**Background**

Our marine robotics group wants to hand over cargo from small uncrewed boats. On a moving boat a plain crane cannot place a load, so we need a motion-compensated offshore robotic arm. To develop it ashore, the arm must work on a stand that moves like a ship's deck. We will build two rigs a year for our own trials.

**Goals**

- Carry 100 kg up to 2.5 m from the slewing axis, over at least 240° of slew, with the deck heeled 20°.
- Keep the load plumb while the deck rolls and pitches ±12°.
- The stand gives 0.5 m of total heave in an 8 s swell and ±12° of roll and pitch, with some surge, sway and yaw.
- Pick up and release our basket unaided, with the arm up to 40 mm off centre.
- A stop, a power failure or a burst hose must leave the load held.

**Constraints**

- The basket stands on the floor. Its upright pin has a 32 mm head with a 16 mm flat tip, 762 mm above the floor, and a 25 mm neck.
- The tool face follows ISO 9409-1-80-6-M8.
- The hall offers 230 V, 16 A single phase, and oil at 210 bar and 40 l/min from a unit that also gives 24 V, 6 A.
- The arm and its controls must unbolt from the stand as one unit, for mounting on a boat.
- The rig weighs at most 1,100 kg without the basket.
- It works outdoors in salt spray.
- Parts and shop hours: €120,000 a rig, without the oil supply.
- The maker is a general fabrication and machine shop with cutting, forming, welding, machining and painting. Foundries, forges, moulders, gear cutters, and hydraulic and electronics suppliers are within reach.

# The design

**Loads and power**

1. **Full reach sets the arm.** I aim for some 2.9 m to the wrist. I allow 50 kg for the boom, 32 kg for the forearm and 15 kg for the tool link, each with its cylinder. With 100 kg on the tool, the moment at the shoulder is 2.83 + 0.42 + 0.71 + 0.42 = about 4.4 kN m. A 20° heel turns a third of each weight sideways, so the slew must hold about 1.5 kN m.

2. **Oil moves it, mains only thinks.** The oil supply carries 14 kW (40 l/min × 210 bar). The socket gives 3.7 kW, and electric joints would each need a gearbox and a holding brake, while a cylinder holds once its lines are shut. The mains feeds a 24 V supply for the arm's valves, sensors, controller and latch, about 450 W in all. The leg valves take their 24 V from the oil unit.

**A deck that moves in six directions**

3. **Six inclined legs.** Three upright cylinders would give heave, roll and pitch, but need a guide against side load and give no yaw. Six legs need no guide. Each is a bought 50/28 servo cylinder with 450 mm of stroke.
   - Between the stroke ends the deck heaves 558 mm.
   - From mid-stroke, a 12° tilt takes at most 154 mm of the 225 mm available each way.
   - The bore is generous for the load, and it costs oil (see the check).

4. **Triangular frames in hollow section.** Floor frame and deck are triangles with cut corners, 100 × 150 mm, with walls of 5 and 4 mm. The legs meet them at the corners. Solid beams would break the mass limit. The arm at full reach could nearly tip the rig, so six feet take M16 floor anchors.

5. **The arm has its own bed.** A third triangle, 70 × 140 × 4 mm, carries arm, cabinet, cameras and inertial unit. Nine M12 bolts hold it on the deck.

**Turning the arm through 270°**

6. **Rack and pinion.** A cylinder on a crank cannot turn the arm 240°. A rack with 330 mm of stroke on a 70 mm pitch radius gives 270°. The cylinder is 50/22 and pulls 33 kN, so 2.3 kN m against the 1.5 needed. A 40 mm bore would give 1.3 and fail.

7. **Teeth and bearing.** Holding the heeled load puts 21 kN on the module 5 teeth, about 340 MPa on one tooth by Lewis. At full push it is 660 MPa, so rack and pinion are 42CrMo4 with hardened teeth. A bronze channel backs the rack. The crossed roller ring sees about 102 kN equivalent load (44 radial at full push, 39 from the arm's tilting, 18 because the teeth lie 47 mm below the rollers, 1 axial) against 173 kN static.

8. **Solid steel under the anchor.** The slew cylinder pushes 41 kN at 35 mm above the bed. On a 4 mm wall this would dent the beam. The far beam's end and the bed's nose are therefore solid bar. Pull, tilt and twist together put about 100 MPa on a single hollow beam behind the block; the frame's sideways bending comes on top and is to be tested.

**Five joints to keep the load plumb**

9. **Roll at the column's foot.** A roll joint at the wrist would add its mass at full reach. Here a 32/18 cylinder leans the column 14.6° one way and 15.2° the other. Its weakest torque is 1.9 kN m (11.5 kN × 167 mm). With the load raised to its highest and the deck heeled 20°, it needs about 1.1 while the column stands square to the deck, and about 1.85 when it leans fully down the heel.

10. **Shoulder.** A 40/22 cylinder pushes 26.3 kN. Its lever falls to 273 mm with the boom fully up, which leaves 7.2 kN m against about 3.6 there. At full reach it has 9.7 against 4.4.

11. **Elbow.** A 40/28 cylinder has its shortest lever, 175 mm, when fully out: 4.6 kN m against 1.7. Taken as a bare rod 1,315 mm long, it buckles at 36 kN. By the same rule a 22 mm rod would buckle at 14 kN, below the cylinder's own push.

12. **Wrist.** A second 32/18 cylinder drives the tool link through a 125 mm rocker and a 130 mm push link. I estimate 0.6 kN m at its weakest, still to be tested. The load needs about 0.35 on a 20° slope.

13. **Welded links.** Column, boom, forearm and tool link are S355 hollow sections. The boom, 80 × 100 × 5 mm, sees 3.6 kN m at the lift lug, or about 80 MPa. Cast links might be neater, but patterns for two rigs a year do not fit the cost aim. Screwed aluminium cheeks carry the bushes at shoulder and elbow.

14. **Few cylinder parts.** Roll and wrist cylinders share barrel, rod, cap and head; only a collar on each piston sets the stroke. The slew and shoulder cylinders share their rod gland.

**Catching the pin and never dropping it**

15. **Balls under a sprung sleeve.** Jaws held shut by power would open when it fails. Here four 12 mm balls reach about 2 mm under the pin's head, and a spring holds the sleeve over them. Lifting the sleeve 12 mm takes 21 N for the spring and 3 N for its weight. Two solenoids give 32 N.

16. **A funnel finds the pin.** Its mouth is 142 mm, so the 32 mm head may be 55 mm off. Two proximity sensors confirm pin and sleeve.

17. **The arm locks itself.** Each axis has a servo valve on a manifold near its cylinder. Two normally closed lock valves shut the lines when power goes. A burst valve sits in each cylinder port. The legs carry counterbalance valves flanged to their caps, so no hose holds the deck.

**Hoses and cables**

Pressure and return pass from manifold to manifold: DN 12 to the elbow's valve, DN 8 to the wrist's. They loop under the bed for the slew and arch over shoulder and elbow. Bent steel pipes replace hoses where the slew valve leaves no room for their bend radius. Control cables run in chains across slew, shoulder and elbow, and in perforated trays along the links.

**Making**

- Frames and links: sawn sections and laser-cut plates, welded; seats are faced, bored or reamed afterwards.
- Turntable, slew housing and its hood, roll blocks and manifolds: milled aluminium.
- Cylinders: caps and heads from square bar, honed barrels, chromed 42CrMo4 rods, C45 pistons, bronze glands.
- Latch: turned stainless steel, with an aluminium funnel.
- Trays and cabinet: laser-cut and folded sheet.
- Bought: legs, slewing ring, valves, encoders, sensors, bushes, cameras, controller, hoses and fittings.

**Assembly and service**

1. Weld, machine and paint frames and links, then press in the bushes.
2. Build the five cylinders.
3. Pin the legs to the floor frame and lower the deck onto them.
4. Bolt on the bed. Fit slew cylinder, rack, guide, pinion, housing, hood, ring and turntable.
5. Pin on column, boom, forearm and tool link, each with its cylinder. Screw on each manifold as soon as the piece that carries it is in place, beginning with the slew's.
6. Fit latch, cameras, cabinet, hoses and cables; grease, bleed and proof-load to 125 kg.

The caps on the main pivot pins come off, and their screw threads take a puller once the spring pin that locks each pivot pin is driven out. Grease nipples feed rack, guide and ring.

**Check against the brief**

- 100 kg at 2.5 m: the wrist reaches 2.87 m, and slew, shoulder and elbow hold the load by calculation. Roll does so with the column square to the deck, but has next to no margin when leaned down the heel (see below); the wrist's torque is to be tested.
- Slew of 240° at 20° heel: met, 270° and 2.3 kN m against 1.5.
- Load plumb at ±12°: range met for 12° in any one direction, with 14.6° at the shorter side. Full roll and pitch at once make 17°, which is **missed** with the boom square to that tilt. The roll cylinder needs at least 100 × 34/29.8 = 114 mm of stroke; the room for it at the column's foot is still to be checked. Tracking to be tested.
- Heave of 0.5 m and tilt of ±12°: strokes met for each alone, **missed** for both in full at once; fork angles to be tested. Both take at least 500 × 450/558 + 2 × 154 = 711 mm of stroke, and more because longer legs stand steeper; they would also lift the arm further above the basket: do your trials need both in full at once? Surge, sway and yaw: the six legs can give all three, but how much is not shown. Full roll and pitch together already take about 154 × sin 17°/sin 12° = 217 of the 225 mm, so the longer legs have to be worked out with all six motions.
- The 8 s swell: **missed** on the hall's oil. Full heave needs about 114 l/min; 40 l/min gives a 23 s period, or longer while the arm draws its share, up to 30 l/min. The legs must shrink to a 32 mm bore, which takes 114 × (32/50)² = 47 l/min at the peak and under 30 on average, with an accumulator, drained on a stop, for the peaks. Leg force, buckling and the oil left for the arm have to be worked out.
- Pin 40 mm off: the funnel's mouth takes 55 mm; sliding home is to be tested. So is letting go, for which the solenoids have 32 N against 24 once the basket stands.
- Load held after a stop, power failure or burst hose: provided for, to be tested.
- Pin and tool face: met. The latch's 33 mm bore takes the 32 mm head, and its balls close to 27.4 mm round the 25 mm neck; the face has six M8 on an 80 mm circle and a 50 mm recess.
- Mains and oil connections: met, with 450 W of the socket's 3.7 kW and the arm's cylinders reckoned at 210 bar, apart from the oil flow above. The stand's valves take 5.6 A of the oil unit's 6 A; whether the six leg transducers can live on the other 0.4 A must be worked out from their data sheets before release, or they need another supply.
- Arm removable as one unit: met, by nine bolts, once the hoses, cables and earth strap to the stand are off. The oil supply block and the reset button stay on the floor, so a boat needs its own.
- Mass of 1,100 kg: estimated at 840 kg, to be weighed.
- Salt spray: to be tested. Without a hood the slew tunnel would lie open on the cylinder's side, with up to 280 mm of bare rod. A hood with a screwed floor covers both, from the housing to the cylinder's head.
- Cost: not costed; parts and shop hours must be priced against the €120,000 before release. Welded sections, shared cylinder parts and bought legs serve it.

Trade-offs I accept:

- Tooth backlash of 0.2 mm becomes 8 mm at full reach.
- The elbow folds fully only with the boom raised, so the controller must keep the tool clear.

Two I don't accept. At the top of the heave, the boom's lower stop limits latching to about 2 m from the slew axis, and the basket stands at 2.25 m. The shoulder cylinder's foot or lug must move, so that the boom sinks further.

And with the load raised, leaning the column fully down a 20° heel leaves almost no roll torque. The roll cylinder must become a 40/22, for 18.4 kN × 167 mm = about 3 kN m instead of 1.9; its pins and seats need sizing anew, and it no longer shares parts with the wrist's.

I have yet to put these changes into the model below. The roll cylinder, the legs and the boom's lower stop hold up its release.

design.py (build123d, millimetres) builds the pieces and their assembly, and ends with product, the parts list, where each made piece names the folder of its shop programs. Its other words: bodies: what moves as one, the first standing still; joins: how the copies of a body hold; joints: a tree, each at 0 in the pose drawn; loops: pins that close a linkage; couples: gears, screws, belts and cables; springs: their two ends; cables: drawn only; order: each copy with the way it comes from, and how far; show: about six seconds of the product at work; stands: false if it is held, hung or bolted down; mounted: what a wall, door or bench holds; beside: lies by the product; yearly: how many are made in a year; spec: the ratings, loads, sizes and flows of such a product; drives: what moves each axis; tools: tool points with their payload. Part 1 of 6:

FILE: design.py
"""Motion-compensated hydraulic arm for uncrewed boats, on its bed and its six-legged ship motion simulator."""

from collections import defaultdict, namedtuple
from contextlib import contextmanager
from functools import cache
from math import acos, atan2, cos, degrees, hypot, pi, radians, sin, sqrt, tan

from build123d import *


Tube = namedtuple("Tube", "w h wall start end mitres bevels height", defaults=((0, 0), (0, 0), 0))  # sawn, along x; wall 0: solid bar
Turned = namedtuple("Turned", "outside inside grooves", defaults=((), ()))  # (radius, z) with z rising; grooves (radius, from, to)
Clevis = namedtuple("Clevis", "pin height ear width gap base screws clearance")
Pin = namedtuple("Pin", "pin width")  # a headed pin through so much
Bore = namedtuple("Bore", "bore rod tube square tie tie_pitch neck cap head retainer spigot piston gland gland_d nose seal wiper pin bush eye_w eye_r eye_len thread stud")
Ram = namedtuple("Ram", "size stroke closed collar")  # closed: from pin to pin; collar: the stop on the piston

TAN30 = tan(radians(30))
PORT, TRUNK_PORT = 13.2, 16.66  # G 1/4 and G 3/8, ISO 1179-1
CAVITY = 19.05  # 3/4-16 UNF, of the two-way cartridge cavity of size 08
PITCH = {3: 0.5, 4: 0.7, 5: 0.8, 6: 1, 8: 1.25, 10: 1.5, 12: 1.75, 14: 2, 16: 2, PORT: 1.337, TRUNK_PORT: 1.337, CAVITY: 1.5875}
PORT_CORE, PORT_DEPTH, PORT_STUD, SPOT_FACE = 11.8, 12.5, 11, (20, 0.5)
FINE = 1  # the pitch of M8 and M10 on sensors, plugs and grease nipples
REAM_STOCK = 0.3
LEAD_IN = 0.5
PIN_PLAY, PIN_END_PLAY = 0.04, 0.8  # off the pin, and between head and circlip
SHEAR_PIN = 8  # spring pins carry the shear of screwed joints
SCREW_SEAT, SEAT_PITCH = (110, 30, 12), 80  # welded on where a wall is too thin for M6


def apothem(side, other):
    """From the middle of a triangle with cut corners to a side, given that side and its neighbours."""
    return (side + 2 * other) / (2 * sqrt(3))


def ring_beam(side, section):
    """A beam of such a triangle, mitred at both ends; +y is outward."""
    half = (side - section[0] * TAN30) / 2
    return Tube(*section, -half, half, (-30, 30))


def cross_beam(x, long, short, section):
    """A beam between the two long sides that meet at the corner on +x."""
    half = (apothem(long, short) - section[0] - x / 2) / cos(radians(30))
    return Tube(*section, -half, half, (30, -30))


def circle_of(radius, angles):
    return [(radius * cos(radians(a)), radius * sin(radians(a))) for a in angles]


def corners(x, y):
    return [(x, y), (-x, y), (-x, -y), (x, -y)]


# Simulator: floor frame, six legs, deck. Each frame has a corner on its own +x.
DECK_YAW = -5
FLOOR_LONG, FLOOR_SHORT, FLOOR_SECTION = 1480, 360, (100, 150, 5)
FLOOR_LONG_BEAM, FLOOR_SHORT_BEAM = ring_beam(FLOOR_LONG, FLOOR_SECTION), ring_beam(FLOOR_SHORT, FLOOR_SECTION)
FLOOR_CROSS_AT = -30
FLOOR_CROSS_BEAM = cross_beam(FLOOR_CROSS_AT, FLOOR_LONG, FLOOR_SHORT, FLOOR_SECTION)
FOOT, FOOT_Y, ANCHOR_HOLE, ANCHOR_AT = Tube(80, 35, 0, -100, 70), 110, 18, 40
FLOOR_BEAM_TOP = FOOT.h + FLOOR_SECTION[1]
LEG_PLATE_T, LEG_PLATE_DEPTH, LEG_PLATE_INSET = 15, 225, 12
LEG_VALVE_AT, LEG_VALVE_PITCH = 330, 70  # along the long floor beams
MAIN_BLOCK_AT, MAIN_BLOCK_PITCH = 430, 230
DECK_LONG, DECK_SHORT, DECK_SECTION, DECK_UNDERSIDE = 1620, 300, (100, 150, 4), 1060
DECK_LONG_BEAM, DECK_SHORT_BEAM = ring_beam(DECK_LONG, DECK_SECTION), ring_beam(DECK_SHORT, DECK_SECTION)
DECK_TOP = DECK_UNDERSIDE + DECK_SECTION[1]
LEDGE_T, LEDGE_FROM, LEDGE_TIP, LEDGE_HALF = 8, 820, 1090, 163
LEDGE_BOLTS = [(1058, 0), (900, 246), (900, -246)]
GUSSET_T, GUSSET_Y, GUSSETS_ALONG = 8, 52, (600, 712)
DECK_GUSSET, BED_GUSSET = (42, 50), (78, 120)  # out, high
LEG_FORK = Clevis(20, 65, 25, 80, 48.4, (80, 126, 16), [(0, 48), (0, -48)], 15.5)
LEG_FOOT, LEG_HEAD = (850, 120), (900, 90)  # fork pins: from the middle, and to each side of a corner
CROSS_BLOCK, CROSS_OFFSET = 45, 45
LEG_BUSH = (LEG_FORK.pin, 23, 21.5, 30)  # bore, outside, long, flange; two in each hole of a cross block
LEG_STROKE, LEG_PARKED = 450, 15
LEG_HALF, HOLDING_VALVE, HOLDING_VALVE_Z = 38, (70, 42, 40), 71  # flanged on each leg's cap, so that no hose carries the load
HOLDING_SCREWS, LEG_PORTS, HOSE_TAIL = corners(28, 14), [(-14, 0), (14, 0)], (20, 25)
LEG_ROD_D, FEELER_X, FEELER_D, FEELER_ARM_T, FEELER_ARM_Z = 28, 53, 10, 5, -57  # an arm on the leg's rod draws the transducer's feeler
LIFTING_LUG, LIFTING_LUG_AT, LIFTING_LUG_Z = (80, 32, 24, 12), 640, 100  # foot, reach, eye, thick

# Bed: the arm's own frame, bolted on the deck
BED_LONG, BED_SHORT, BED_SECTION = 1660, 170, (70, 140, 4)
BED_LONG_BEAM, BED_SHORT_BEAM = ring_beam(BED_LONG, BED_SECTION), ring_beam(BED_SHORT, BED_SECTION)
ANCHOR_BLOCK_FROM = 680  # the far beam's end and the bed's nose are solid bar, which leads the slew cylinder's force into all four walls of both long beams
BED_FAR_BEAM = BED_LONG_BEAM._replace(end=ANCHOR_BLOCK_FROM, mitres=(-30, 0))
ANCHOR_BLOCK, NOSE_BLOCK = BED_LONG_BEAM._replace(wall=0, start=ANCHOR_BLOCK_FROM, mitres=(0, 30)), BED_SHORT_BEAM._replace(wall=0)
BED_CROSS_AT = 150
BED_FORE_BEAM = cross_beam(BED_CROSS_AT, BED_LONG, BED_SHORT, BED_SECTION)
BED_AFT_BEAM = cross_beam(-BED_CROSS_AT, BED_LONG, BED_SHORT, BED_SECTION)
BED_UNDERSIDE = DECK_TOP + 2 * LEDGE_T
BED_TOP = BED_UNDERSIDE + BED_SECTION[1]
STERN = -apothem(BED_LONG, BED_SHORT)
IMU_AT, IMU_PITCH = 330, 76
HOSE_CLAMP_AT, HOSE_CLAMP, CLAMP_PLATE, TRUNK_D = (-170, -40), (30, 76, 35), (30, 76, 12), 20  # a twin clamp after DIN 3015-3
CLAMP_PITCH = 36
PIPE_CLAMP_AT, PIPE_CLAMP, PIPE_PLATE, PIPE_PITCH = (120, 18), (30, 53, 26), (30, 53, 20), 29  # a smaller one, on the near beam's top
BED_SCREWS, TEE_AT, TEE_PITCH = [(523, 54), (537, 54), (790, 54)], (112, 0), 52  # in the near beam's side
TEE_D, TEE_HALF, TEE_DROP, TEE_BRANCH, CONDUIT_D = 28, 50, 28, 70, 18
BAR_AT, BAR_HEIGHT, BAR_D, BAR_WALL, BAR_LENGTH = 970, 38, 30, 5, 900
BAR_LUG_T, BAR_LUG_R, BAR_LUG_Y = 20, 27, 35
CAMERA_POST, CAMERA_Y, CAMERA_DIP = Tube(45, 45, 0, -28, 85), 415, 42

# Cabinet: x along the stern beam, y up, z toward the door
CABINET, CABINET_T, CABINET_Y, CABINET_Z = (650, 400, 108), 2, -455, 1485
DOOR_RIM, DOOR_PLAY = 24, 1.5  # on each side, for the folds and the powder coat
DOOR_POSTS, DOOR_POST_FLATS = corners(200, 180), 12  # the door is screwed down on them
GASKET, GASKET_GAP, CLINCH_HOLE = (10, 6), 4, 5.4  # the foam is squeezed by a third
UPRIGHT, UPRIGHT_Y, UPRIGHT_SCREWS = Tube(30, 20, 0, 1240, 1690), (-700, -160), (1256, 1256 + SEAT_PITCH, 1664)
STAY_W, STAY_T, STAY_TAB = 25, 3, 50
SMALL_GLANDS, STOP_BUTTON_AT, SIMULATOR_GLAND, MAINS_INLET, ARM_GLAND = [(154, 22), (154, 46), (154, 70)], (100, 48), (48, 48), (-20, 48), (-80, 48)
INLET_PITCH = 56
# Each earth wire has a stud and a lug of its own: from the power supply, the door and the inlet, and outside to the bed
EARTH_STUDS, DOOR_EARTH_AT, BOND_AT, EARTH_WASHER_T = [(x, -165) for x in (268, 287, 306)], (285, 165), (-250, -90), 0.6
LUGS = {"Earth lug": (22, 0.8, 4.4), "Bonding lug": (20, 1.7, 5.5)}  # long, thick, barrel
WELD_STUD, MAINS_D, P_CLIP = (12, 2, 14), 11, (13, 12, 1.6)  # the stud: flange, thick, long; the clip: from screw to flex, wide, thick
BREAKER_AT, BREAKER_PITCH, TERMINALS_AT, TERMINALS_PITCH = (150, -15), 96, (-205, -80), 136
SUPPLY_AT, SUPPLY_SIZE, SUPPLY_HOLES = (100, -108), (225, 124, 41), corners(75, 25)
CONTROLLER_AT, CONTROLLER_PITCH = (-110, 110), 216
SAFETY_RELAY_AT, SAFETY_RELAY_PITCH = (130, 112), 116
FLOOR_STOP_AT, FLOOR_STOP = (-1650, -500), (106, 68, 53)  # astern, where neither deck nor arm reaches
BOARD, BOARD_AT, BOARD_HOLES, STANDOFF = (130, 130, 1.6), (-90, -70), corners(60, 60) + [(-4, -14)], 10
BOARD_TERMINALS = {"supply": (4, -50), "stop": (10, 5), "channels": (30, 55), "control": (-10, 55), "valves": (-52, -24), "latch": (-52, 22)}
MAIN_FUSE, BRANCH_FUSES, FUSE_PEGS = (30, -50), [(35, y) for y in range(-30, 26, 11)], (2.4, 2.7)  # each holder has a peg in its middle

# Slew: rack and pinion under a crossed roller ring
SLEW_PLATE, SLEW_PLATE_T, SLEW_PLATE_STOCK, SLEW_PLATE_LAND = 400, 12, 15, 50  # faced after welding, but for the corners that clamp it
SLEW_PLATE_CLAMPS = corners(*2 * [(SLEW_PLATE - SLEW_PLATE_LAND) / 2])
HOUSING_D, HOUSING_H, HOUSING_FLANGE_D, HOUSING_FLANGE_T, HOUSING_BORE = 310, 50, 370, 10, 170
HOUSING_SCREWS, HOUSING_PINS = circle_of(170, [a for a in range(0, 360, 30) if a not in (30, 150)]), circle_of(170, (75, 255))
REGISTER, RELIEF_D, SEAT_RELIEF = 3, 240, 1.5  # a lip centres the outer ring, and the inner ring runs free
RING_BORE, RING_D, RING_H, RING_PITCH, RING_ROLLER = 160, 295, 35, 227.5, 14
RING_OUTER_SCREWS, RING_INNER_SCREWS = circle_of(135, range(15, 360, 30)), circle_of(92, range(15, 360, 30))
MODULE, TEETH, BACKLASH = 5, 28, 0.2
PINION_R = MODULE * TEETH / 2
PINION_HUB_D, PINION_SPIGOT_D, PINION_STUB_D, PINION_SCREWS = 120, 40, 30, circle_of(42, range(0, 360, 60))
PINION_PINS = circle_of(42, range(30, 360, 60))
# The guide bears on the rack 44 from the mesh, and at the ends of the stroke 65 of rack are left there
RACK_HALF, RACK_BACK, RACK_H, RACK_GRIND, RACK_ROD_Y = 230, 109.75, 35.5, 0.25, 86
GUIDE_LENGTH, GUIDE_H, GUIDE_LIP, GUIDE_BACK, GUIDE_R, GUIDE_PLAY = 150, 40, 90, 121, 10.5, 0.05  # a bronze channel
RACK_Z, GREASE_Z = GUIDE_H / 2, 28
# A pocket to each side of the mesh opens on the rack's teeth, 1 from their tips, and fills them with grease as the arm slews
GREASE_POCKET_X, GREASE_POCKET_W, GREASE_POCKET_H = 96, 12, 34
RING_GREASE, GREASE_WAY = circle_of(92, (90, 270)), 4  # through the turntable and the inner ring to the rollers
COVER_END, COVER_SIDES, COVER_H, COVER_WALL = -410, (53, 122), 44, 11  # over the rack's free end
COVER_SCREWS = [(x, y) for x in (COVER_END + 20, -210) for y in (COVER_SIDES[0] + COVER_WALL / 2, COVER_SIDES[1] - COVER_WALL / 2)]
HOOD_FROM, HOOD_LAP, HOOD_END, HOOD_SIDES, HOOD_TOP, HOOD_FLOOR_T = 201, 390, 432, (50, 122), 59, 3  # over the slew cylinder's rod; beyond the slew plate it has a floor of its own
HOOD_SCREWS, HOOD_FLOOR_SCREWS = [(192, 57), (192, 116.5), (160, 116.5)], [(x, y) for x in (215, 370) for y in (57, 116.5)]
HOUSING_Z = BED_TOP + SLEW_PLATE_T
RING_Z = HOUSING_Z + HOUSING_H
RING_TOP = RING_Z + RING_H
SLEW_ROD_Z = HOUSING_Z + 23
ANCHOR_X, ANCHOR_T, ANCHOR_W, ANCHOR_H, ANCHOR_GUSSET = 888, 18, 72, 72, (72, 45, 15)
TURNTABLE, TURNTABLE_CORNER, TURNTABLE_T, SKIRT, TURNTABLE_SPIGOT = 340, 45, 22, 30, 3
TURNTABLE_TOP = RING_TOP + TURNTABLE_T
TAIL_T, TAIL_FROM, TAIL_TO, TAIL_HALF, TAIL_SCREWS = 10, -330, -125, 115, [(-148, 95), (-148, -95)]

# Pivots: pins locked in the inner link, running in flanged bushes of the cheeks
PIVOT_D, PIVOT_BUSH_D, WRIST_PIN_D, WRIST_BUSH_D, LOCK_PIN = 30, 34, 20, 23, (SHEAR_PIN, 60)
LINK_W, HEAD_W, THRUST_GAP, CHEEK_T = 80, 86, 2.3, 15  # the gap takes a bush's flange
CHEEK_Y = HEAD_W / 2 + THRUST_GAP
SLEEVE_D, SLEEVE_SPIGOT = 25, 18  # the sleeves stand clear of their welds, and their spigots are milled after welding
ENCODER_PITCH, MAGNET, MAGNET_HOLDER = 46, (6, 3), (14, 7)  # brass keeps the magnet 4 from the steel
PIN_CAP, PIN_PROUD = (37, 4), 0.4  # the cap stops a pivot pin at its depth, and its screw's thread takes a puller
CHEEK_RIB, CHEEK_RIB_SCREWS = Tube(22, 10, 0, 32, 190), (60, 160)

# Roll joint and column
ROLL_Z, ROLL_LUG_T, ROLL_LUG_X, ROLL_BLOCK_T = 1522, 20, 108, 42
ROLL_BOSS, ROLL_LUG_STOCK = (46, 2), 25  # each lug's boss keeps 3 of stock until the foot is welded, and is then faced to ROLL_LUG_X
FOOT_OUTSIDE = ROLL_LUG_X - ROLL_BOSS[1]
FOOT_INSIDE = FOOT_OUTSIDE - ROLL_LUG_T
ROLL_BLOCK_X = ROLL_LUG_X + THRUST_GAP
ROLL_BLOCK_R, ROLL_BLOCK_HALF, ROLL_BLOCK_FOOT, ROLL_BLOCK_SCREW, ROLL_BLOCK_HOLLOW = 30, 66, 20, 50, 7
ROLL_DOWEL, ROLL_DOWEL_Y, DOWEL_M6, DOWEL_SLIP = (8, 20), 28, 0.01, 8.05  # tight in the turntable, they keep the two blocks in line
TABLE_Z, TABLE_T, TABLE_FROM, TABLE_TO = 1578, 15, -125, 155
COLUMN_FOOT = TABLE_Z + TABLE_T
FOOT_SIDE_T, TABLE_GUSSET = 6, (44, 48)
SHOULDER, HEAD_R, HEAD_RISE = (-15, 2190), 45, 55
COLUMN = Tube(LINK_W, 120, 5, COLUMN_FOOT, SHOULDER[1] - HEAD_RISE)
SHELF_Z, SHELF_T, SHELF_TO, SHELF_HALF = 1887, 8, -215, 60
WEB_T, WEB_Y = 6, 28
ROLL_RAM_X, ROLL_RAM_LOW, ROLL_RAM_HIGH, ROLL_PAD = -20, 1459, 1890, (110, 80, 15)
LIFT_FOOT_X = 110  # its foot leaves 7.5 for the column's weld

# Boom: x along it from the shoulder, z up from that line
BOOM_ANGLE, ELBOW = 22, (1755, -90)
BOOM = Tube(LINK_W, 100, 5, 80, 1700, height=-14)
BOOM_TOP, BOOM_BOTTOM = BOOM.height + BOOM.h / 2, BOOM.height - BOOM.h / 2
BOOM_SLEEVES = [(102, 12), (172, 12), (172, -40), (102, -40)]
HOSE_COVER = Tube(LINK_W, 60, 2, 95, 622, bevels=(25, -42), height=BOOM_TOP + 30)
LIFT_LUG, LIFT_LUG_ANGLE, FOLD_FOOT = (407, -130), 31, (673, -108)
PAD_LENGTH, PAD_T, BELLY_T, BELLY_TOP = 88, 15, 4, -40
BELLY_FLOOR, BELLY_FLOOR_T, BUFFER_AT = (474, 620, -122), 8, 505
NOSE_R, NOSE_LOCK = 38, 218
TUBE_CAP_T, TUBE_CAP_INSET = 3, 2  # welded on the open ends of boom and forearm
BOOM_STRIP, BOOM_STRIP_AT, BOOM_STRIP_PITCH = (76, 20, 3), (520, -81), 56

# Forearm: x along it from the elbow, z toward its outer face
FOREARM_ANGLE, WRIST = -69.5, (1325, 150)
FOREARM = Tube(LINK_W, 120, 4, -25, 1200, bevels=(15, 0), height=WRIST[1])
FOREARM_INNER, FOREARM_OUTER = WRIST[1] - FOREARM.h / 2, WRIST[1] + FOREARM.h / 2
FOREARM_SLEEVES = [(8, 120), (86, 120), (86, 180), (8, 180)]
FOLD_LUG, FOLD_LUG_BASE = (300, 41), (210, 385)
FOREARM_SCREWS, FOREARM_VENT = [(742, 104), (742, 128)], (195, 20, 8)  # in the near side, and in the inner face
WRIST_RAM_FOOT, WRIST_BLOCK = (777, 240), (64, 56, 25)
END_PLATE_T, FORK_T, FORK_Y, FORK_R = 8, 12, 27, 45
ROCKER_PIVOT, ROCKER_LENGTH, PUSH_LINK_LENGTH = (1250, 180), 125, 130
ROCKER_T, PUSH_LINK_T, LINK_END_R, LINK_WAIST = 8, 10, 17, 15
LINK_PIN, LINK_BUSH = 16, 18  # at the relief's pressure the pins of the linkage are bent to half their yield
PUSH_LINK_Y, LINK_WEB = 8, (30, 8)  # to the inner faces
ROCKER_Y = PUSH_LINK_Y + PUSH_LINK_T + 0.3
LUG_PIN, KNEE_PIN, ROCKER_PIN = (Pin(LINK_PIN, 2 * half) for half in (PUSH_LINK_Y + PUSH_LINK_T, ROCKER_Y + ROCKER_T, FORK_Y + FORK_T))

# Tool link: x outward and z up from the wrist
TOOL_HEAD_DROP, TOOL_LUG, TOOL_LUG_T = 70, (80, -30), 15
TOOL_TUBE = Tube(50, 90, 3, TOOL_HEAD_DROP, 553)
SENSOR_LEAD_AT = 480  # where the lead of the latch's inner sensor leaves the tube
JUNCTION, JUNCTION_AT, JUNCTION_PITCH = (44, 36, 20), 395, 56  # on the far side, where the latch cable parts
FLANGE_D, FLANGE_T, FLANGE_RECESS, FLANGE_DOWEL = 100, 15, 50, 8  # ISO 9409-1-80-6-M8
FLANGE_SCREWS, FLANGE_DOWEL_AT = circle_of(40, range(30, 360, 60)), circle_of(40, [60])
STALK_AT, STALK_Y, STALK_LENGTH, STALK_ANGLE, STALK_D, STALK_EYE = (5, -103), 120, 405, 55, 16, (50, 16)
STALK_THREAD = (12, 1.25)

# Latch: z down from the tool flange; balls under a sprung sleeve
LATCH_FLANGE_T, LATCH_D, LATCH_BORE, LATCH_SHOULDER, LATCH_END, LATCH_THREAD = 10, 51.5, 33, 102, 115, 48
LATCH_FLOOR, LATCH_MOUTH, LATCH_LEAD = 62.5, 44, 10  # the stab pin's flat tip stops on the floor while its cone is still free; 0.4 lower it hangs on the balls
SENSOR_SET_BACK = 0.3  # behind the floor, so that the sensor is 0.7 from the pin that hangs
BALL_D, BALL_Z, BALL_STEP, BALL_TRAVEL, BALL_ANGLES = 12, 88, 17.3, 2.7, range(45, 360, 90)
BALL_SEAT = BALL_STEP + sqrt(BALL_D**2 - (BALL_D - 1) ** 2) / 2  # where the pocket's lip stops a ball's centre
SLEEVE_Z, SLEEVE_FLANGE_T, SLEEVE_LIFT, SLEEVE_OVERLAP, SLEEVE_PLAY = 70, 4, 12, 6, 0.4
SLEEVE_OUTSIDE, SLEEVE_RELIEF, SLEEVE_RIM = 62, 57, 67  # a finger under each ear lifts it by hand
FUNNEL_D, FUNNEL_END, FUNNEL_THROAT, FUNNEL_RUN_OUT = 150, 149, 42, 3  # the throat lies inside the body's mouth
SOLENOID_R, SOLENOID_D = 43, 25
SOLENOIDS = circle_of(SOLENOID_R, (0, 180))
SENSOR_POST, SENSOR_POST_ANGLE, SENSOR_POCKET = Tube(14, 14, 0, LATCH_FLANGE_T, 82), 240, (20, 42)  # one sensor sees the closed sleeve's rim, one the seated pin
SPRING = dict(wire=2.5, outer=59, active_coils=5, free_length=104, fitted_length=SLEEVE_Z - LATCH_FLANGE_T)  # 17 N on 0.26 kg

# Tie-rod cylinders, after ISO 6020-2
LARGE = Bore(bore=40, rod=22, tube=50, square=63, tie=8, tie_pitch=41.7, neck=25, cap=34, head=47, retainer=8, spigot=10, piston=36, gland=26, gland_d=40,
             nose=34, seal=30, wiper=28, pin=20, bush=23, eye_w=25, eye_r=20, eye_len=50, thread=16, stud=22)
SMALL = Bore(bore=32, rod=18, tube=40, square=45, tie=6, tie_pitch=33.2, neck=34, cap=28, head=40, retainer=6, spigot=8, piston=24, gland=18, gland_d=32,
             nose=28, seal=26, wiper=24, pin=12, bush=14, eye_w=15, eye_r=13, eye_len=38, thread=10, stud=15)  # the standard's middle rod, against buckling
KNEE_EYE = SMALL._replace(pin=LINK_PIN, bush=LINK_BUSH, eye_r=LINK_END_R)
WIDE = LARGE._replace(bore=50, tube=58, tie_pitch=48)  # slews the payload at full reach up a deck that heels 20 degrees
STOUT = LARGE._replace(rod=28, gland_d=44, nose=40, seal=36, wiper=35)  # the standard's heavier rod, which run right out buckles only at 55 kN
SLEW_RAM, SHOULDER_RAM, ELBOW_RAM = Ram(WIDE, 330, 568, 0), Ram(LARGE, 300, 535, 0), Ram(STOUT, 470, 845, 50)
ROLL_RAM, WRIST_RAM = Ram(SMALL, 100, 399, 80), Ram(SMALL, 160, 399, 20)  # alike but for their pistons
OIL_BAR, RELIEF_BAR = 210, 230
ROD_FLATS, ROD_FLAT_LENGTH, SPANNER_HOLE = {18: 15, 22: 19, 28: 24}, 8, (4, 6)  # for the spanners that tighten eye and piston
BURST_VALVE = 24  # long, between each port and its hose
ROD_PITCH = {16: 1.5, 10: 1.25}
O_RING_CORD, O_RING_DEPTH, O_RING_GROOVE = 2, 1.5, 2.7
SEAL_POCKET, WIPER_POCKET, NOSE_PROUD, SEAL_SQUEEZE = 6, 4, 3, 0.5
PISTON_SEAL, GUIDE_RING = (3.5, 4), (1.5, 4)  # deep, wide
CAP_PORT, HEAD_PORT, CAP_PASSAGE = 14, 12, 14  # the ports lie so far from the tube's ends
BLEED_DEPTH, BLEED_WAY = 8, 3  # the small cylinders have a bleed plug beside each port
LARGE_CLEVIS = Clevis(20, 35, 22, 50, 26, (50, 85, 12), corners(15, 33), 9)
SMALL_CLEVIS = Clevis(12, 34, 15, 32, 16, (64, 52, 10), corners(24, 17), 9)
ROLL_CLEVIS = SMALL_CLEVIS._replace(height=52, ear=16)
CIRCLIP = {20: (19, 1.2, 4, 2.6, 4, 3.6, 2), 16: (15.2, 1, 3.7, 2.2, 3.4, 3.3, 1.7), 12: (11.5, 1, 3.3, 1.8, 3.4, 3.3, 1.7)}  # DIN 471: groove, thickness, lug, back, lug width, gap, holes

# Valve stations: x along the galleries, pressure on +y and return on -y
MANIFOLD, MANIFOLD_SCREWS, MANIFOLD_SINK = (100, 80, 70), corners(15, 29), 7
VALVE_SEAT_W, VALVE_SEAT_T = 70, 8  # a flat seat, welded on the hollow sections
VALVE_SCREWS, VALVE_PIN = [(21.5, -15.5), (-19, -16.25), (-19, 16.25), (21.5, 15.5)], (-11.5, 16.25)  # ISO 4401-03: F1 to F4, and G; P lies on +y and A on +x
VALVE_PT, VALVE_AB = 10.4, 8.75
GALLERY_D, GALLERY_Y, GALLERY_Z, SERVICE_D, SERVICE_X, SERVICE_Z = 13, 15, 46, 7.5, 32, 19
CAVITY_THREAD, CAVITY_CHAMBER, CAVITY_LAND = 13, 18.2, (12.7, 29)  # SAE 08-2: depths under the spot face, and the reamed land of the nose's seal
CAVITY_SEAT, CAVITY_LEAD = (20.6, 2.5, 15), (14, 20)  # the O-ring's cone after ISO 11926-1: mouth, deep, angle; the lead-in to the land: mouth, angle
CAVITY_SPOT, LOCK_SINK, RELIEF_SINK = 32, 4, 2  # the spot faces lie so deep that each cross drilling opens in the chamber only
SENSOR_Y, DRAIN_Y = 26, -23.5
SLEW_STATION = Plane((-407, BED_SECTION[0] / 2 + VALVE_SEAT_T, 20), (-1, 0, 0), (0, 1, 0)).location
ROLL_STATION = Pos(-250, 0, TAIL_T) * Rot(0, 0, 90)
SHOULDER_STATION = Pos(-168, 0, SHELF_T) * Rot(0, 0, 90)
ELBOW_STATION = Pos(840, 0, BOOM_TOP + VALVE_SEAT_T)
WRIST_STATION = Plane((540, LINK_W / 2 + VALVE_SEAT_T, WRIST[1]), (-1, 0, 0), (0, 1, 0)).location

# Pipes at the slew station, where a hose would have to bend too tightly: straight lengths, and the angles between them
PIPE_D, PIPE_WALL, PIPE_BEND_R, PIPE_STOP, PIPE_SOCKET = 12.7, 1.5, 38, 12, 22  # seamless tube of 1/2 inch, for 300 bar
RETURN_PIPE, RETURN_TILT = (80, 180, 55), 35
RISER_Z, RISER_ANGLE = BED_SECTION[1] / 2 + PIPE_PLATE[2] + PIPE_CLAMP[2] / 2, 35
RISER_STEPS = [Vector(SLEW_STATION.position.X, PIPE_CLAMP_AT[1] - side * PIPE_PITCH / 2, RISER_Z) - (SLEW_STATION * Pos(0, side * GALLERY_Y, GALLERY_Z)).position for side in (-1, 1)]
OUTER_RISER, INNER_RISER = ((low, RISER_ANGLE, (step.length - 2 * PIPE_BEND_R * (1 - cos(radians(RISER_ANGLE)))) / sin(radians(RISER_ANGLE)), -RISER_ANGLE, high)
                            for step, (low, high) in zip(RISER_STEPS, ((210, 145), (190, 170))))

# Cable trays: x along, the tall lip on +y
TRAY_W, TRAY_T, TRAY_LIPS, TRAY_PITCH, TRAY_SLOT, TRAY_HOLE_Z = 50, 1.5, (13, 25), 25, (5, 20), 18
TRAY_BRACKET, TRAY_BRACKET_AT, TRAY_BRACKET_SCREW = (45, 5, 35), (37.5, 537.5), 28  # leg, wall, width
ON_BOOM = [(Pos(232, -LINK_W / 2 - TRAY_W / 2, 10), 700), (Pos(936, -LINK_W / 2 - TRAY_W / 2, 9) * Rot(0, 17, 0), 250), (Pos(1186, -LINK_W / 2 - TRAY_W / 2, -65), 300)]
ON_FOREARM = [(Plane((250, -LINK_W / 2, 118), (1, 0, 0), (0, -1, 0)).location, 425), (Plane((703, -LINK_W / 2, 236), (0, 0, -1), (0, -1, 0)).location, 150)]
ON_COLUMN = Plane((1945, -LINK_W / 2, 28), (1, 0, 0), (0, -1, 0)).location

# Payload basket
BASKET_AT, BASKET_YAW = 2251, -7
BASKET, BASKET_FLOOR, BASKET_TOP, STAB_TOP = (560, 660), 190, 640, 762
BASKET_RAILS, CASTOR_TURNS = (45, 95, 185), (60, 60, 160, 70)


# Features

X, Y, Z = Vector(1, 0, 0), Vector(0, 1, 0), Vector(0, 0, 1)
STANDING = (Align.CENTER, Align.CENTER, Align.MIN)


def outline(*circles):
    """The face inside a belt laid anticlockwise round circles (x, y, r); no r is a sharp corner, a negative r a hollow."""
    circles = [(*c, 0)[:3] for c in circles]
    pairs = list(zip(circles, circles[1:] + circles[:1]))
    normals = [atan2(y1 - y0, x1 - x0) - acos((r0 - r1) / hypot(x1 - x0, y1 - y0)) for (x0, y0, r0), (x1, y1, r1) in pairs]
    on = lambda c, a: (c[0] + c[2] * cos(a), c[1] + c[2] * sin(a))
    with BuildSketch(mode=Mode.PRIVATE) as sketch:
        with BuildLine():
            for (a, b), came, goes in zip(pairs, normals, normals[1:] + normals[:1]):
                Line(on(a, came), on(b, came))
                if b[2]:
                    sweep = (goes - came) % (2 * pi) - (2 * pi if b[2] < 0 else 0)
                    ThreePointArc(on(b, came), on(b, came + sweep / 2), on(b, goes))
        make_face()
    return sketch.sketch


def rod_of(d, z0, z1, at=((0, 0),), mode=Mode.ADD):
    """Round stock along z."""
    with Locations(*[(x, y, z0) for x, y in at]):
        Cylinder(d / 2, z1 - z0, align=STANDING, mode=mode)


def block(xs, ys, zs, mode=Mode.ADD):
    with Locations((xs[0], ys[0], zs[0])):
        Box(xs[1] - xs[0], ys[1] - ys[0], zs[1] - zs[0], align=Align.MIN, mode=mode)


def peg(points, way, d, length, mode=Mode.ADD):
    """Round stock from each point along a direction."""
    with Locations(*[Plane(p, z_dir=way) for p in points]):
        Cylinder(d / 2, length, align=STANDING, mode=mode)


def drill(points, way, d, depth):
    peg(points, way, d, depth, Mode.SUBTRACT)


def core(d, pitch):
    return PORT_CORE if d == PORT else round(d - pitch + 0.001, 1)


def tap(points, way, d, depth, pitch=None):
    """A blind thread, with the core hole three pitches deeper."""
    pitch = pitch or PITCH[d]
    drill(points, way, d, depth)
    drill(points, way, core(d, pitch), depth + 3 * pitch)


def ream(points, way, d, depth):
    """A blind reamed hole, drilled a little deeper."""
    drill(points, way, d, depth)
    drill(points, way, d - REAM_STOCK, depth + 1.5)


def pierce(points, d):
    """Holes right through a plate."""
    rod_of(d, -200, 200, points, Mode.SUBTRACT)


def at_height(points, z):
    return [(x, y, z) for x, y in points]


def turn(shape):
    """A turned body along z, with its bore and grooves."""
    inside = list(shape.inside) or [(0, shape.outside[0][1]), (0, shape.outside[-1][1])]
    revolve(Plane.XZ * outline(*shape.outside, *inside[::-1]), Axis.Z)
    for radius, z0, z1 in shape.grooves:
        out = max(r for r, _ in shape.outside) + 1
        revolve(Plane.XZ * outline((radius, z0), (out, z0), (out, z1), (radius, z1)), Axis.Z, mode=Mode.SUBTRACT)


def saw(tube):
    """A length of bar or hollow section, with its two saw cuts."""
    with BuildSketch(Plane.YZ.offset(tube.start - tube.w - tube.h), mode=Mode.PRIVATE) as section:
        with Locations((0, tube.height)):
            if tube.wall:
                RectangleRounded(tube.w, tube.h, 2 * tube.wall)
                RectangleRounded(tube.w - 2 * tube.wall, tube.h - 2 * tube.wall, tube.wall, mode=Mode.SUBTRACT)
            else:
                Rectangle(tube.w, tube.h)
    extrude(section.sketch, amount=tube.end - tube.start + 2 * (tube.w + tube.h))
    for x, mitre, bevel, keep in zip((tube.start, tube.end), tube.mitres, tube.bevels, (Keep.TOP, Keep.BOTTOM)):
        split(bisect_by=Plane((x, 0, tube.height), z_dir=(1, -tan(radians(mitre)), -tan(radians(bevel)))), keep=keep)


def sawn(tube):
    with BuildPart() as beam:
        saw(tube)
    return beam.part


def plate(face, thickness):
    with BuildPart() as piece:
        extrude(face, amount=thickness)
    return piece.part


def turned(shape):
    with BuildPart() as piece:
        turn(shape)
    return piece.part


def shaft(d, z0, z1, lead=LEAD_IN):
    """The outside of a plain round with a chamfer at each end."""
    return [(d / 2 - lead, z0), (d / 2, z0 + lead), (d / 2, z1 - lead), (d / 2 - lead, z1)]


def spots(frame, points):
    return [(frame * Pos(*p)).position for p in points]


def heading(frame, way=Z):
    return (frame * Pos(way)).position - frame.position


def station_holes(station):
    pierce([(p.X, p.Y) for p in spots(station, MANIFOLD_SCREWS)], 6)


def seat(size, screws, d, pin=None):
    with BuildPart() as piece:
        Box(*size, align=STANDING)
        pierce(screws, d)
        if pin:
            pierce([pin], SHEAR_PIN)
    return piece.part


def either_side(at, pitch):
    return [(at[0] - pitch / 2, at[1]), (at[0] + pitch / 2, at[1])]


def encoder_screws(x=0, y=0):
    return [(x, y - ENCODER_PITCH / 2), (x, y + ENCODER_PITCH / 2)]


def magnet_pocket(at, way):
    drill([at], way, MAGNET_HOLDER[0], MAGNET_HOLDER[1])


def lock_pin_hole(at, way):
    """Right through and across the pivot pin, so that its spring pin can be driven out."""
    drill([Vector(at) + way * 100], -way, LOCK_PIN[0], 200)


# Simulator

FLOOR = Rot(0, 0, DECK_YAW + 60)
DECK = Rot(0, 0, DECK_YAW)


def leg_ends(corner, side):
    """The fork pins of one leg: from a corner of the floor frame to the next corner of the deck."""
    foot = FLOOR * Rot(0, 0, corner) * Pos(LEG_FOOT[0], side * LEG_FOOT[1], FLOOR_BEAM_TOP + LEG_PLATE_T + LEG_FORK.height)
    head = FLOOR * Rot(0, 0, corner + side * 60) * Pos(LEG_HEAD[0], -side * LEG_HEAD[1], DECK_UNDERSIDE - LEG_PLATE_T - LEG_FORK.height)
    return foot.position, head.position


def leg_frames(corner, side):
    """The leg (z along it, x along its fork pins), its lower fork and its upper fork."""
    foot, head = leg_ends(corner, side)
    across = Z.cross(head - foot)
    return Plane(foot, across, head - foot).location, Plane(foot, across, Z).location, Plane(head, across, -Z).location


LEG_LENGTH = (leg_ends(0, 1)[1] - leg_ends(0, 1)[0]).length


def make_floor_long_beam():
    with BuildPart() as beam:
        saw(FLOOR_LONG_BEAM)
        screws = [(x + dx * LEG_VALVE_PITCH / 2, 0) for x in (-LEG_VALVE_AT, LEG_VALVE_AT) for dx in (-1, 1)]
        drill(at_height(screws, FLOOR_LONG_BEAM.h / 2), -Z, 5, FLOOR_LONG_BEAM.wall + 1)
    return beam.part


def make_floor_short_beam():
    return sawn(FLOOR_SHORT_BEAM)


def make_floor_cross_beam():
    return sawn(FLOOR_CROSS_BEAM)


def make_screw_seat():
    return seat(SCREW_SEAT, either_side((0, 0), SEAT_PITCH), 6)


def make_floor_foot():
    with BuildPart() as foot:
        saw(FOOT)
        pierce([(ANCHOR_AT, 0)], ANCHOR_HOLE)
    return foot.part


def make_lifting_lug():
    foot, reach, eye, thick = LIFTING_LUG
    with BuildPart() as lug:
        extrude(outline((0, foot / 2), (0, -foot / 2), (reach, 0, eye)), amount=thick)
        pierce([(reach, 0)], eye)
    return lug.part


def leg_plate(long, short, forks):
    """The plate across a frame's corner that takes two forks."""
    tip = apothem(short, long) - LEG_PLATE_INSET
    half = short / 2 - LEG_PLATE_INSET * TAN30
    back, wide = tip - LEG_PLATE_DEPTH, half + LEG_PLATE_DEPTH * TAN30
    with BuildPart() as piece:
        extrude(outline((back, -wide), (tip, -half), (tip, half), (back, wide)), amount=LEG_PLATE_T)
        pierce([(p.X, p.Y) for fork in forks for p in spots(fork, LEG_FORK.screws)], 14)
    return piece.part


def make_floor_leg_plate():
    return leg_plate(FLOOR_LONG, FLOOR_SHORT, [FLOOR.inverse() * leg_frames(0, side)[1] for side in (-1, 1)])


def make_deck_leg_plate():
    return leg_plate(DECK_LONG, DECK_SHORT, [DECK.inverse() * leg_frames(corner, side)[2] for corner, side in ((0, -1), (240, 1))])


def make_deck_long_beam():
    return sawn(DECK_LONG_BEAM)


def make_deck_short_beam():
    return sawn(DECK_SHORT_BEAM)


def make_ledge():
    wide = LEDGE_HALF + (LEDGE_TIP - LEDGE_FROM) * TAN30
    with BuildPart() as ledge:
        extrude(outline((LEDGE_FROM, -wide), (LEDGE_TIP, -LEDGE_HALF), (LEDGE_TIP, LEDGE_HALF), (LEDGE_FROM, wide)), amount=LEDGE_T)
        fillet(ledge.edges().filter_by(Axis.Z), 8)
        pierce(LEDGE_BOLTS, 14)
    return ledge.part


def gusset(out, high, thickness=GUSSET_T):
    return plate(outline((0, 0), (out, 0), (out, 8), (8, high), (0, high)), thickness)


def make_deck_gusset():
    return gusset(*DECK_GUSSET)


def clevis(size, pinned=False):
    """A fork on a foot: the pin lies along x at the origin, the foot toward -z."""
    across, along, thick = size.base
    foot = thick - size.height
    with BuildPart() as fork:
        block((-across / 2, across / 2), (-along / 2, along / 2), (-size.height, foot))
        extrude(Plane.YZ * outline((-size.ear, foot), (size.ear, foot), (0, 0, size.ear)), amount=size.width / 2, both=True)
        block((-size.gap / 2, size.gap / 2), (-along, along), (foot, size.ear), Mode.SUBTRACT)
        drill([(-across, 0, 0)], X, size.pin, 2 * across)
        drill(at_height(size.screws, foot), -Z, size.clearance, thick)
        if pinned:
            drill([(0, 0, foot)], -Z, SHEAR_PIN, thick)
    return fork.part


def make_leg_fork():
    return clevis(LEG_FORK)


CROSS_BAR = Tube(CROSS_BLOCK, CROSS_BLOCK, 0, -CROSS_BLOCK / 2, CROSS_OFFSET + CROSS_BLOCK / 2)


def make_cross_block():
    with BuildPart() as cross:
        saw(CROSS_BAR)
        drill([(0, 0, CROSS_BLOCK / 2)], -Z, LEG_BUSH[1], CROSS_BLOCK)
        drill([(CROSS_OFFSET, CROSS_BLOCK / 2, 0)], -Y, LEG_BUSH[1], CROSS_BLOCK)
    return cross.part


def clevis_pin(size):
    """Headed, with a circlip groove beyond the fork; z = 0 under the head."""
    groove, thick = CIRCLIP[size.pin][:2]
    head, r, grip = size.pin / 2 + 3, (size.pin - PIN_PLAY) / 2, size.width + PIN_END_PLAY
    return Turned([(r - 1, -grip - 4.5), (r, -grip - 3.5), (r, 0), (head, 0), (head, 3.5), (head - LEAD_IN, 4)], (), [(groove / 2, -grip - thick - 0.1, -grip)])


def make_leg_pin():
    return turned(clevis_pin(LEG_FORK))


# Bed


def make_bed_long_beam():
    return sawn(BED_LONG_BEAM)


def make_bed_far_beam():
    return sawn(BED_FAR_BEAM)


def make_anchor_block():
    return sawn(ANCHOR_BLOCK)


def make_nose_block():
    return sawn(NOSE_BLOCK)


def make_bed_near_beam():
    with BuildPart() as beam:
        saw(BED_LONG_BEAM)
        drill([(x, BED_LONG_BEAM.w / 2, z) for x, z in BED_SCREWS + either_side(TEE_AT, TEE_PITCH)], -Y, 5, BED_LONG_BEAM.wall + 1)
    return beam.part


def make_bed_short_beam():
    return sawn(BED_SHORT_BEAM)


def make_bed_fore_beam():
    return sawn(BED_FORE_BEAM)


def make_bed_aft_beam():
    with BuildPart() as beam:
        saw(BED_AFT_BEAM)
        drill([(IMU_AT + dx * IMU_PITCH / 2, 0, BED_AFT_BEAM.h / 2) for dx in (-1, 1)], -Z, 4, BED_AFT_BEAM.wall + 1)
    return beam.part


def make_bed_gusset():
    return gusset(*BED_GUSSET)


def make_clamp_plate():
    return seat(CLAMP_PLATE, [(0, 0)], 8)


def make_pipe_clamp_plate():
    return seat(PIPE_PLATE, [(0, 0)], 8)


def bent_pipe(run):
    """From the origin along x, in the plane of x and y."""
    with BuildPart() as pipe:
        with BuildLine() as path:
            last = Line((0, 0), (run[0], 0))
            for angle, length in zip(run[1::2], run[2::2]):
                arc = JernArc(last @ 1, last % 1, PIPE_BEND_R, angle)
                last = Line(arc @ 1, arc @ 1 + (arc % 1) * length)
        with BuildSketch(Plane.YZ) as section:
            Circle(PIPE_D / 2)
            Circle(PIPE_D / 2 - PIPE_WALL, mode=Mode.SUBTRACT)
        sweep(section.sketch, path.line)
    return pipe.part


def make_return_pipe():
    return bent_pipe(RETURN_PIPE)


def make_outer_riser():
    return bent_pipe(OUTER_RISER)


def make_inner_riser():
    return bent_pipe(INNER_RISER)


def make_bar_lug():
    with BuildPart() as lug:
        extrude(outline((-BAR_LUG_R, -BAR_HEIGHT), (BAR_LUG_R, -BAR_HEIGHT), (0, 0, BAR_LUG_R)), amount=BAR_LUG_T)
        pierce([(0, 0)], BAR_D + 0.4)
        drill([(0, BAR_LUG_R, BAR_LUG_T / 2)], -Y, 8, BAR_LUG_R)
    return lug.part


def make_camera_bar():
    return turned(Turned([(BAR_D / 2, 0), (BAR_D / 2, BAR_LENGTH)], [(BAR_D / 2 - BAR_WALL, 0), (BAR_D / 2 - BAR_WALL, BAR_LENGTH)]))


def make_camera_post():
    with BuildPart() as post:
        saw(CAMERA_POST)
        pierce([(0, 0)], BAR_D + 0.2)
        drill([(CAMERA_POST.start, 0, 0)], X, 8, -CAMERA_POST.start)
        tap([(CAMERA_POST.end, 0, 0)], -X, 6, 12)
    return post.part


# Cabinet


def folded_pan(size, depth, t):
    """A sheet with its four rims folded up at a radius of one thickness."""
    for plane, across, along in ((Plane.XZ, size[0] / 2, size[1] / 2), (Plane.YZ, size[1] / 2, size[0] / 2)):
        bend = across - 2 * t
        section = outline((-bend, 2 * t, 2 * t), (bend, 2 * t, 2 * t), (across, depth), (across - t, depth), (bend, 2 * t, -t), (-bend, 2 * t, -t), (t - across, depth), (-across, depth))
        extrude(plane * section, amount=along - 2 * t, both=True)


CABINET_MOUNTS = [(CABINET_Y - y, z - CABINET_Z) for y in UPRIGHT_Y for z in UPRIGHT_SCREWS[1:]]
SUPPLY_SCREWS = [(SUPPLY_AT[0] + x, SUPPLY_AT[1] + y) for x, y in SUPPLY_HOLES]
CONTROLLER_SCREWS = either_side(CONTROLLER_AT, CONTROLLER_PITCH)
STANDOFFS = [(BOARD_AT[0] + x, BOARD_AT[1] + y) for x, y in BOARD_HOLES]
INLET_SCREWS = [(MAINS_INLET[0], MAINS_INLET[1] + side * INLET_PITCH / 2) for side in (-1, 1)]
DOOR = [side + 2 * (CABINET_T + DOOR_PLAY) for side in CABINET[:2]]
DOOR_FACE = CABINET[2] + GASKET_GAP + CABINET_T
CLINCHED = (CONTROLLER_SCREWS + either_side(BREAKER_AT, BREAKER_PITCH) + either_side(SAFETY_RELAY_AT, SAFETY_RELAY_PITCH)
            + [(TERMINALS_AT[0], TERMINALS_AT[1] + side * TERMINALS_PITCH / 2) for side in (-1, 1)])


def make_cabinet():
    near, t = CABINET[0] / 2, CABINET_T
    with BuildPart() as box:
        folded_pan(CABINET, CABINET[2], t)
        pierce(CABINET_MOUNTS, 6.6)
        pierce(SUPPLY_SCREWS, 4.5)
        pierce(CLINCHED, CLINCH_HOLE)
        pierce(STANDOFFS, 4.2)
        pierce([*EARTH_STUDS, BOND_AT, *DOOR_POSTS], 5.5)
        for points, d in ((SMALL_GLANDS, 12.3), ([STOP_BUTTON_AT], 22.3), ([SIMULATOR_GLAND], 40.3), ([MAINS_INLET], 30), (INLET_SCREWS, CLINCH_HOLE)):
            drill([(near, y, z) for y, z in points], -X, d, t)
        drill([(-near, *ARM_GLAND)], X, 40.3, t)
    return box.part


def make_cabinet_door():
    with BuildPart() as door:
        folded_pan(DOOR, DOOR_RIM, CABINET_T)
        pierce([DOOR_EARTH_AT], 5.5)
        pierce(DOOR_POSTS, 5.8)
    return door.part


def make_cabinet_corner():
    """Welded into the folded pan's open corner."""
    with BuildPart() as bar:
        Box(2 * CABINET_T, 2 * CABINET_T, CABINET[2], align=STANDING)
    return bar.part


DOOR_POST_TOP = DOOR_FACE - CABINET_T


def make_door_post():
    with BuildPart() as post:
        hexagon(DOOR_POST_FLATS, CABINET_T, DOOR_POST_TOP)
        tap([(0, 0, CABINET_T)], Z, 5, 12)
        tap([(0, 0, DOOR_POST_TOP)], -Z, 5, 12)
    return post.part


def make_cabinet_upright():
    with BuildPart() as upright:
        saw(UPRIGHT)
        pierce([(z, 0) for z in UPRIGHT_SCREWS], 6.6)
    return upright.part


STAY_JOG = BED_SECTION[0] + 2 * SCREW_SEAT[2]
STAY_HEIGHT = UPRIGHT.end - (BED_TOP - STAY_TAB)
STAY_HOLES = [UPRIGHT.end - z for z in UPRIGHT_SCREWS[:0:-1]]
STAY_BENDS = [(STAY_TAB, 2 * STAY_T), (STAY_HEIGHT - STAY_TAB, STAY_JOG - STAY_T)]  # centres of the two bends


def make_cabinet_stay():
    (x0, z0), (x1, z1), t = *STAY_BENDS, STAY_T
    with BuildPart() as stay:
        side = outline((0, 0), (x0, z0, 2 * t), (x1, z1, -t), (STAY_HEIGHT, STAY_JOG), (STAY_HEIGHT, STAY_JOG + t), (x1, z1, 2 * t), (x0, z0, -t), (0, t))
        extrude(Plane.XZ * side, amount=STAY_W / 2, both=True)
        pierce([(x, 0) for x in STAY_HOLES], 6.6)
    return stay.part


def make_valve_board():
    with BuildPart() as board:
        Box(*BOARD, align=STANDING)
        pierce(BOARD_HOLES, 3.2)
        pierce([MAIN_FUSE], FUSE_PEGS[0])
        pierce(BRANCH_FUSES, FUSE_PEGS[1])
    return board.part


# Slew


def make_slew_plate():
    half, land, (near, far) = SLEW_PLATE / 2, SLEW_PLATE / 2 - SLEW_PLATE_LAND, COVER_SIDES
    with BuildPart() as piece:
        extrude(outline((-half, -half), (half, -half), (half, half), (-half, half), (-half, far), (COVER_END, far), (COVER_END, near), (-half, near)), amount=SLEW_PLATE_STOCK)
        fillet(piece.edges().filter_by(Axis.Z).filter_by(lambda edge: abs(edge.center().Y) > land), 30)
        block((COVER_END, half), (-land, land), (SLEW_PLATE_T, SLEW_PLATE_STOCK), Mode.SUBTRACT)
        block((-land, land), (-half, half), (SLEW_PLATE_T, SLEW_PLATE_STOCK), Mode.SUBTRACT)
        pierce([(0, 0)], PINION_STUB_D + 2)
        pierce(SLEW_PLATE_CLAMPS, 6.6)
        pierce(HOUSING_SCREWS, 10)
        pierce(HOUSING_PINS, SHEAR_PIN)
        pierce(encoder_screws(), 4)
        pierce(COVER_SCREWS + HOOD_SCREWS, 5)
        pierce([(COVER_END + 20, RACK_Y)], 16)  # drain
    return piece.part

TUNNEL = (PINION_R - MODULE - 1, COVER_SIDES[1] - COVER_WALL, GUIDE_H - 1.5)  # from y, to y, high
OVER_TUNNEL = [(x, y) for x, y in RING_OUTER_SCREWS if TUNNEL[0] < y < TUNNEL[1]]
BESIDE_TUNNEL = [point for point in RING_OUTER_SCREWS if point not in OVER_TUNNEL]
INSERT = (16, 1.5, 10)  # outside, pitch and length of the steel inserts in the tunnel's roof
GREASE_POINTS = [(out * HOUSING_D / 2 + Z * GREASE_Z, out) for out in (X, -X, Y)]  # to the two pockets at the teeth, and to the guide


def guide_plan(play=0):
    half, back, r = GUIDE_LENGTH / 2 + play, GUIDE_BACK + play, GUIDE_R
    front = [(r - half, GUIDE_LIP, r), (half - r, GUIDE_LIP, r)] if play else [(-half, GUIDE_LIP), (half, GUIDE_LIP)]
    return outline(*front, (half - r, back - r, r), (r - half, back - r, r))


def grease_pockets():
    with BuildSketch(mode=Mode.PRIVATE) as pockets:
        with Locations(*either_side((0, PINION_R / 2), 2 * GREASE_POCKET_X)):
            SlotCenterToCenter(PINION_R, GREASE_POCKET_W, rotation=90)
    return pockets.sketch


def make_slew_housing():
    with BuildPart() as housing:
        rod_of(HOUSING_FLANGE_D, 0, HOUSING_FLANGE_T)
        rod_of(HOUSING_D, 0, HOUSING_H + REGISTER)
        rod_of(RING_D + 0.06, HOUSING_H, HOUSING_H + REGISTER, mode=Mode.SUBTRACT)
        rod_of(RELIEF_D, HOUSING_H - SEAT_RELIEF, HOUSING_H, mode=Mode.SUBTRACT)
        pierce([(0, 0)], HOUSING_BORE)
        block((-HOUSING_FLANGE_D, HOUSING_FLANGE_D), TUNNEL[:2], (0, TUNNEL[2]), Mode.SUBTRACT)
        extrude(guide_plan(GUIDE_PLAY), amount=GUIDE_H + GUIDE_PLAY, mode=Mode.SUBTRACT)
        extrude(grease_pockets(), amount=GREASE_POCKET_H, mode=Mode.SUBTRACT)
        pierce(HOUSING_SCREWS, 11)
        pierce(HOUSING_PINS, SHEAR_PIN)
        tap(at_height(BESIDE_TUNNEL, HOUSING_H), -Z, 10, 28)
        pierce(OVER_TUNNEL, INSERT[0])
        for at, out in GREASE_POINTS:
            tap([at], -out, 8, 8, FINE)
            drill([at], -out, 6, HOUSING_D / 2 - GREASE_POCKET_X)
    return housing.part


def make_rack_guide():
    """Round the rack's back, top and bottom; it is bedded with retainer in the housing's pocket, whose walls take the load."""
    gap = RACK_H / 2 + GUIDE_PLAY
    with BuildPart() as guide:
        extrude(guide_plan(), amount=GUIDE_H)
        block((-GUIDE_LENGTH, GUIDE_LENGTH), (GUIDE_LIP, RACK_BACK + GUIDE_PLAY), (RACK_Z - gap, RACK_Z + gap), Mode.SUBTRACT)
        drill([(0, GUIDE_BACK, GREASE_Z)], -Y, 6, GUIDE_BACK - GUIDE_LIP)
    return guide.part


def make_rack_cover():
    """A hood on the slew plate's tongue, closed astern and shaped to the housing."""
    with BuildPart() as cover:
        block((COVER_END, -HOUSING_BORE / 2), COVER_SIDES, (0, COVER_H))
        with BuildSketch():
            with Locations((0, sum(TUNNEL[:2]) / 2)):
                RectangleRounded(-2 * COVER_END - 12, TUNNEL[1] - TUNNEL[0], 8.5)
        extrude(amount=GUIDE_H, mode=Mode.SUBTRACT)
        pierce([(0, 0)], HOUSING_D + 1)
        rod_of(HOUSING_FLANGE_D + 1, 0, HOUSING_FLANGE_T + 0.5, mode=Mode.SUBTRACT)
        pierce(COVER_SCREWS, 5.5)
    return cover.part


def make_rod_hood():
    """Over the tunnel's mouth and the slew cylinder's rod; its end laps the cylinder's head."""
    low, room = HOOD_FLOOR_T - SLEW_PLATE_T, WIDE.square + 1
    with BuildPart() as hood:
        block((HOUSING_BORE / 2, HOOD_END), HOOD_SIDES, (0, COVER_H))
        block((HOOD_FROM, HOOD_END), HOOD_SIDES, (low, COVER_H))
        block((HOOD_LAP - 4, HOOD_END), HOOD_SIDES, (low, HOOD_TOP))
        block((0, HOOD_END), TUNNEL[:2], (low, GUIDE_H), Mode.SUBTRACT)
        with BuildSketch(Plane.XY.offset(low)):
            with Locations((HOOD_END, RACK_ROD_Y)):
                RectangleRounded(2 * (HOOD_END - HOOD_LAP), room, 8)
        extrude(amount=SLEW_ROD_Z - HOUSING_Z + room / 2 - low, mode=Mode.SUBTRACT)
        pierce([(0, 0)], HOUSING_D + 1)
        rod_of(HOUSING_FLANGE_D + 1, 0, HOUSING_FLANGE_T + 0.5, mode=Mode.SUBTRACT)
        pierce(HOOD_SCREWS, 5.5)
        tap(at_height(HOOD_FLOOR_SCREWS, low), Z, 5, 10)
    return hood.part


def make_hood_floor():
    with BuildPart() as floor:
        block((HOOD_FROM, HOOD_END), HOOD_SIDES, (0, HOOD_FLOOR_T))
        pierce(HOOD_FLOOR_SCREWS, 5.5)
        pierce([(300, RACK_ROD_Y)], 16)  # drain
    return floor.part


RACK_BAR = Tube(RACK_BACK - PINION_R + MODULE, RACK_H, 0, -RACK_HALF, RACK_HALF)
RACK_Y = RACK_BACK - RACK_BAR.w / 2
RACK_GAPS = 12  # to each side of the middle one
RACK_THREAD = (RACK_HALF, RACK_ROD_Y - RACK_Y, SLEW_ROD_Z - HOUSING_Z - RACK_Z)


def make_rack():
    line, slope, half = PINION_R - RACK_Y, tan(radians(20)), pi * MODULE / 4
    tip, root = line - 2 * MODULE, line + 1.25 * MODULE
    gap = outline(*[(side * (half + (line - y) * slope), y) for side, y in ((-1, tip), (1, tip), (1, root), (-1, root))])
    with BuildPart() as rack:
        saw(RACK_BAR)
        extrude([(Pos(k * pi * MODULE) * gap).face() for k in range(-RACK_GAPS, RACK_GAPS + 1)], amount=RACK_H, both=True, mode=Mode.SUBTRACT)
        tap([RACK_THREAD], -X, LARGE.thread, LARGE.stud + 2, ROD_PITCH[LARGE.thread])
    return rack.part


PINION_FACE = (1, GUIDE_H)
PINION_TOP = HOUSING_H + RING_H - TURNTABLE_SPIGOT
PINION = Turned([(PINION_STUB_D / 2, -SLEW_PLATE_T), (PINION_STUB_D / 2, PINION_FACE[0]), (PINION_R + MODULE, PINION_FACE[0]), (PINION_R + MODULE, PINION_FACE[1]),
                 (PINION_HUB_D / 2, PINION_FACE[1]), (PINION_HUB_D / 2, PINION_TOP), (PINION_SPIGOT_D / 2 - 0.02, PINION_TOP),
                 (PINION_SPIGOT_D / 2 - 0.02, PINION_TOP + 7), (PINION_SPIGOT_D / 2 - 1.02, PINION_TOP + 8)])
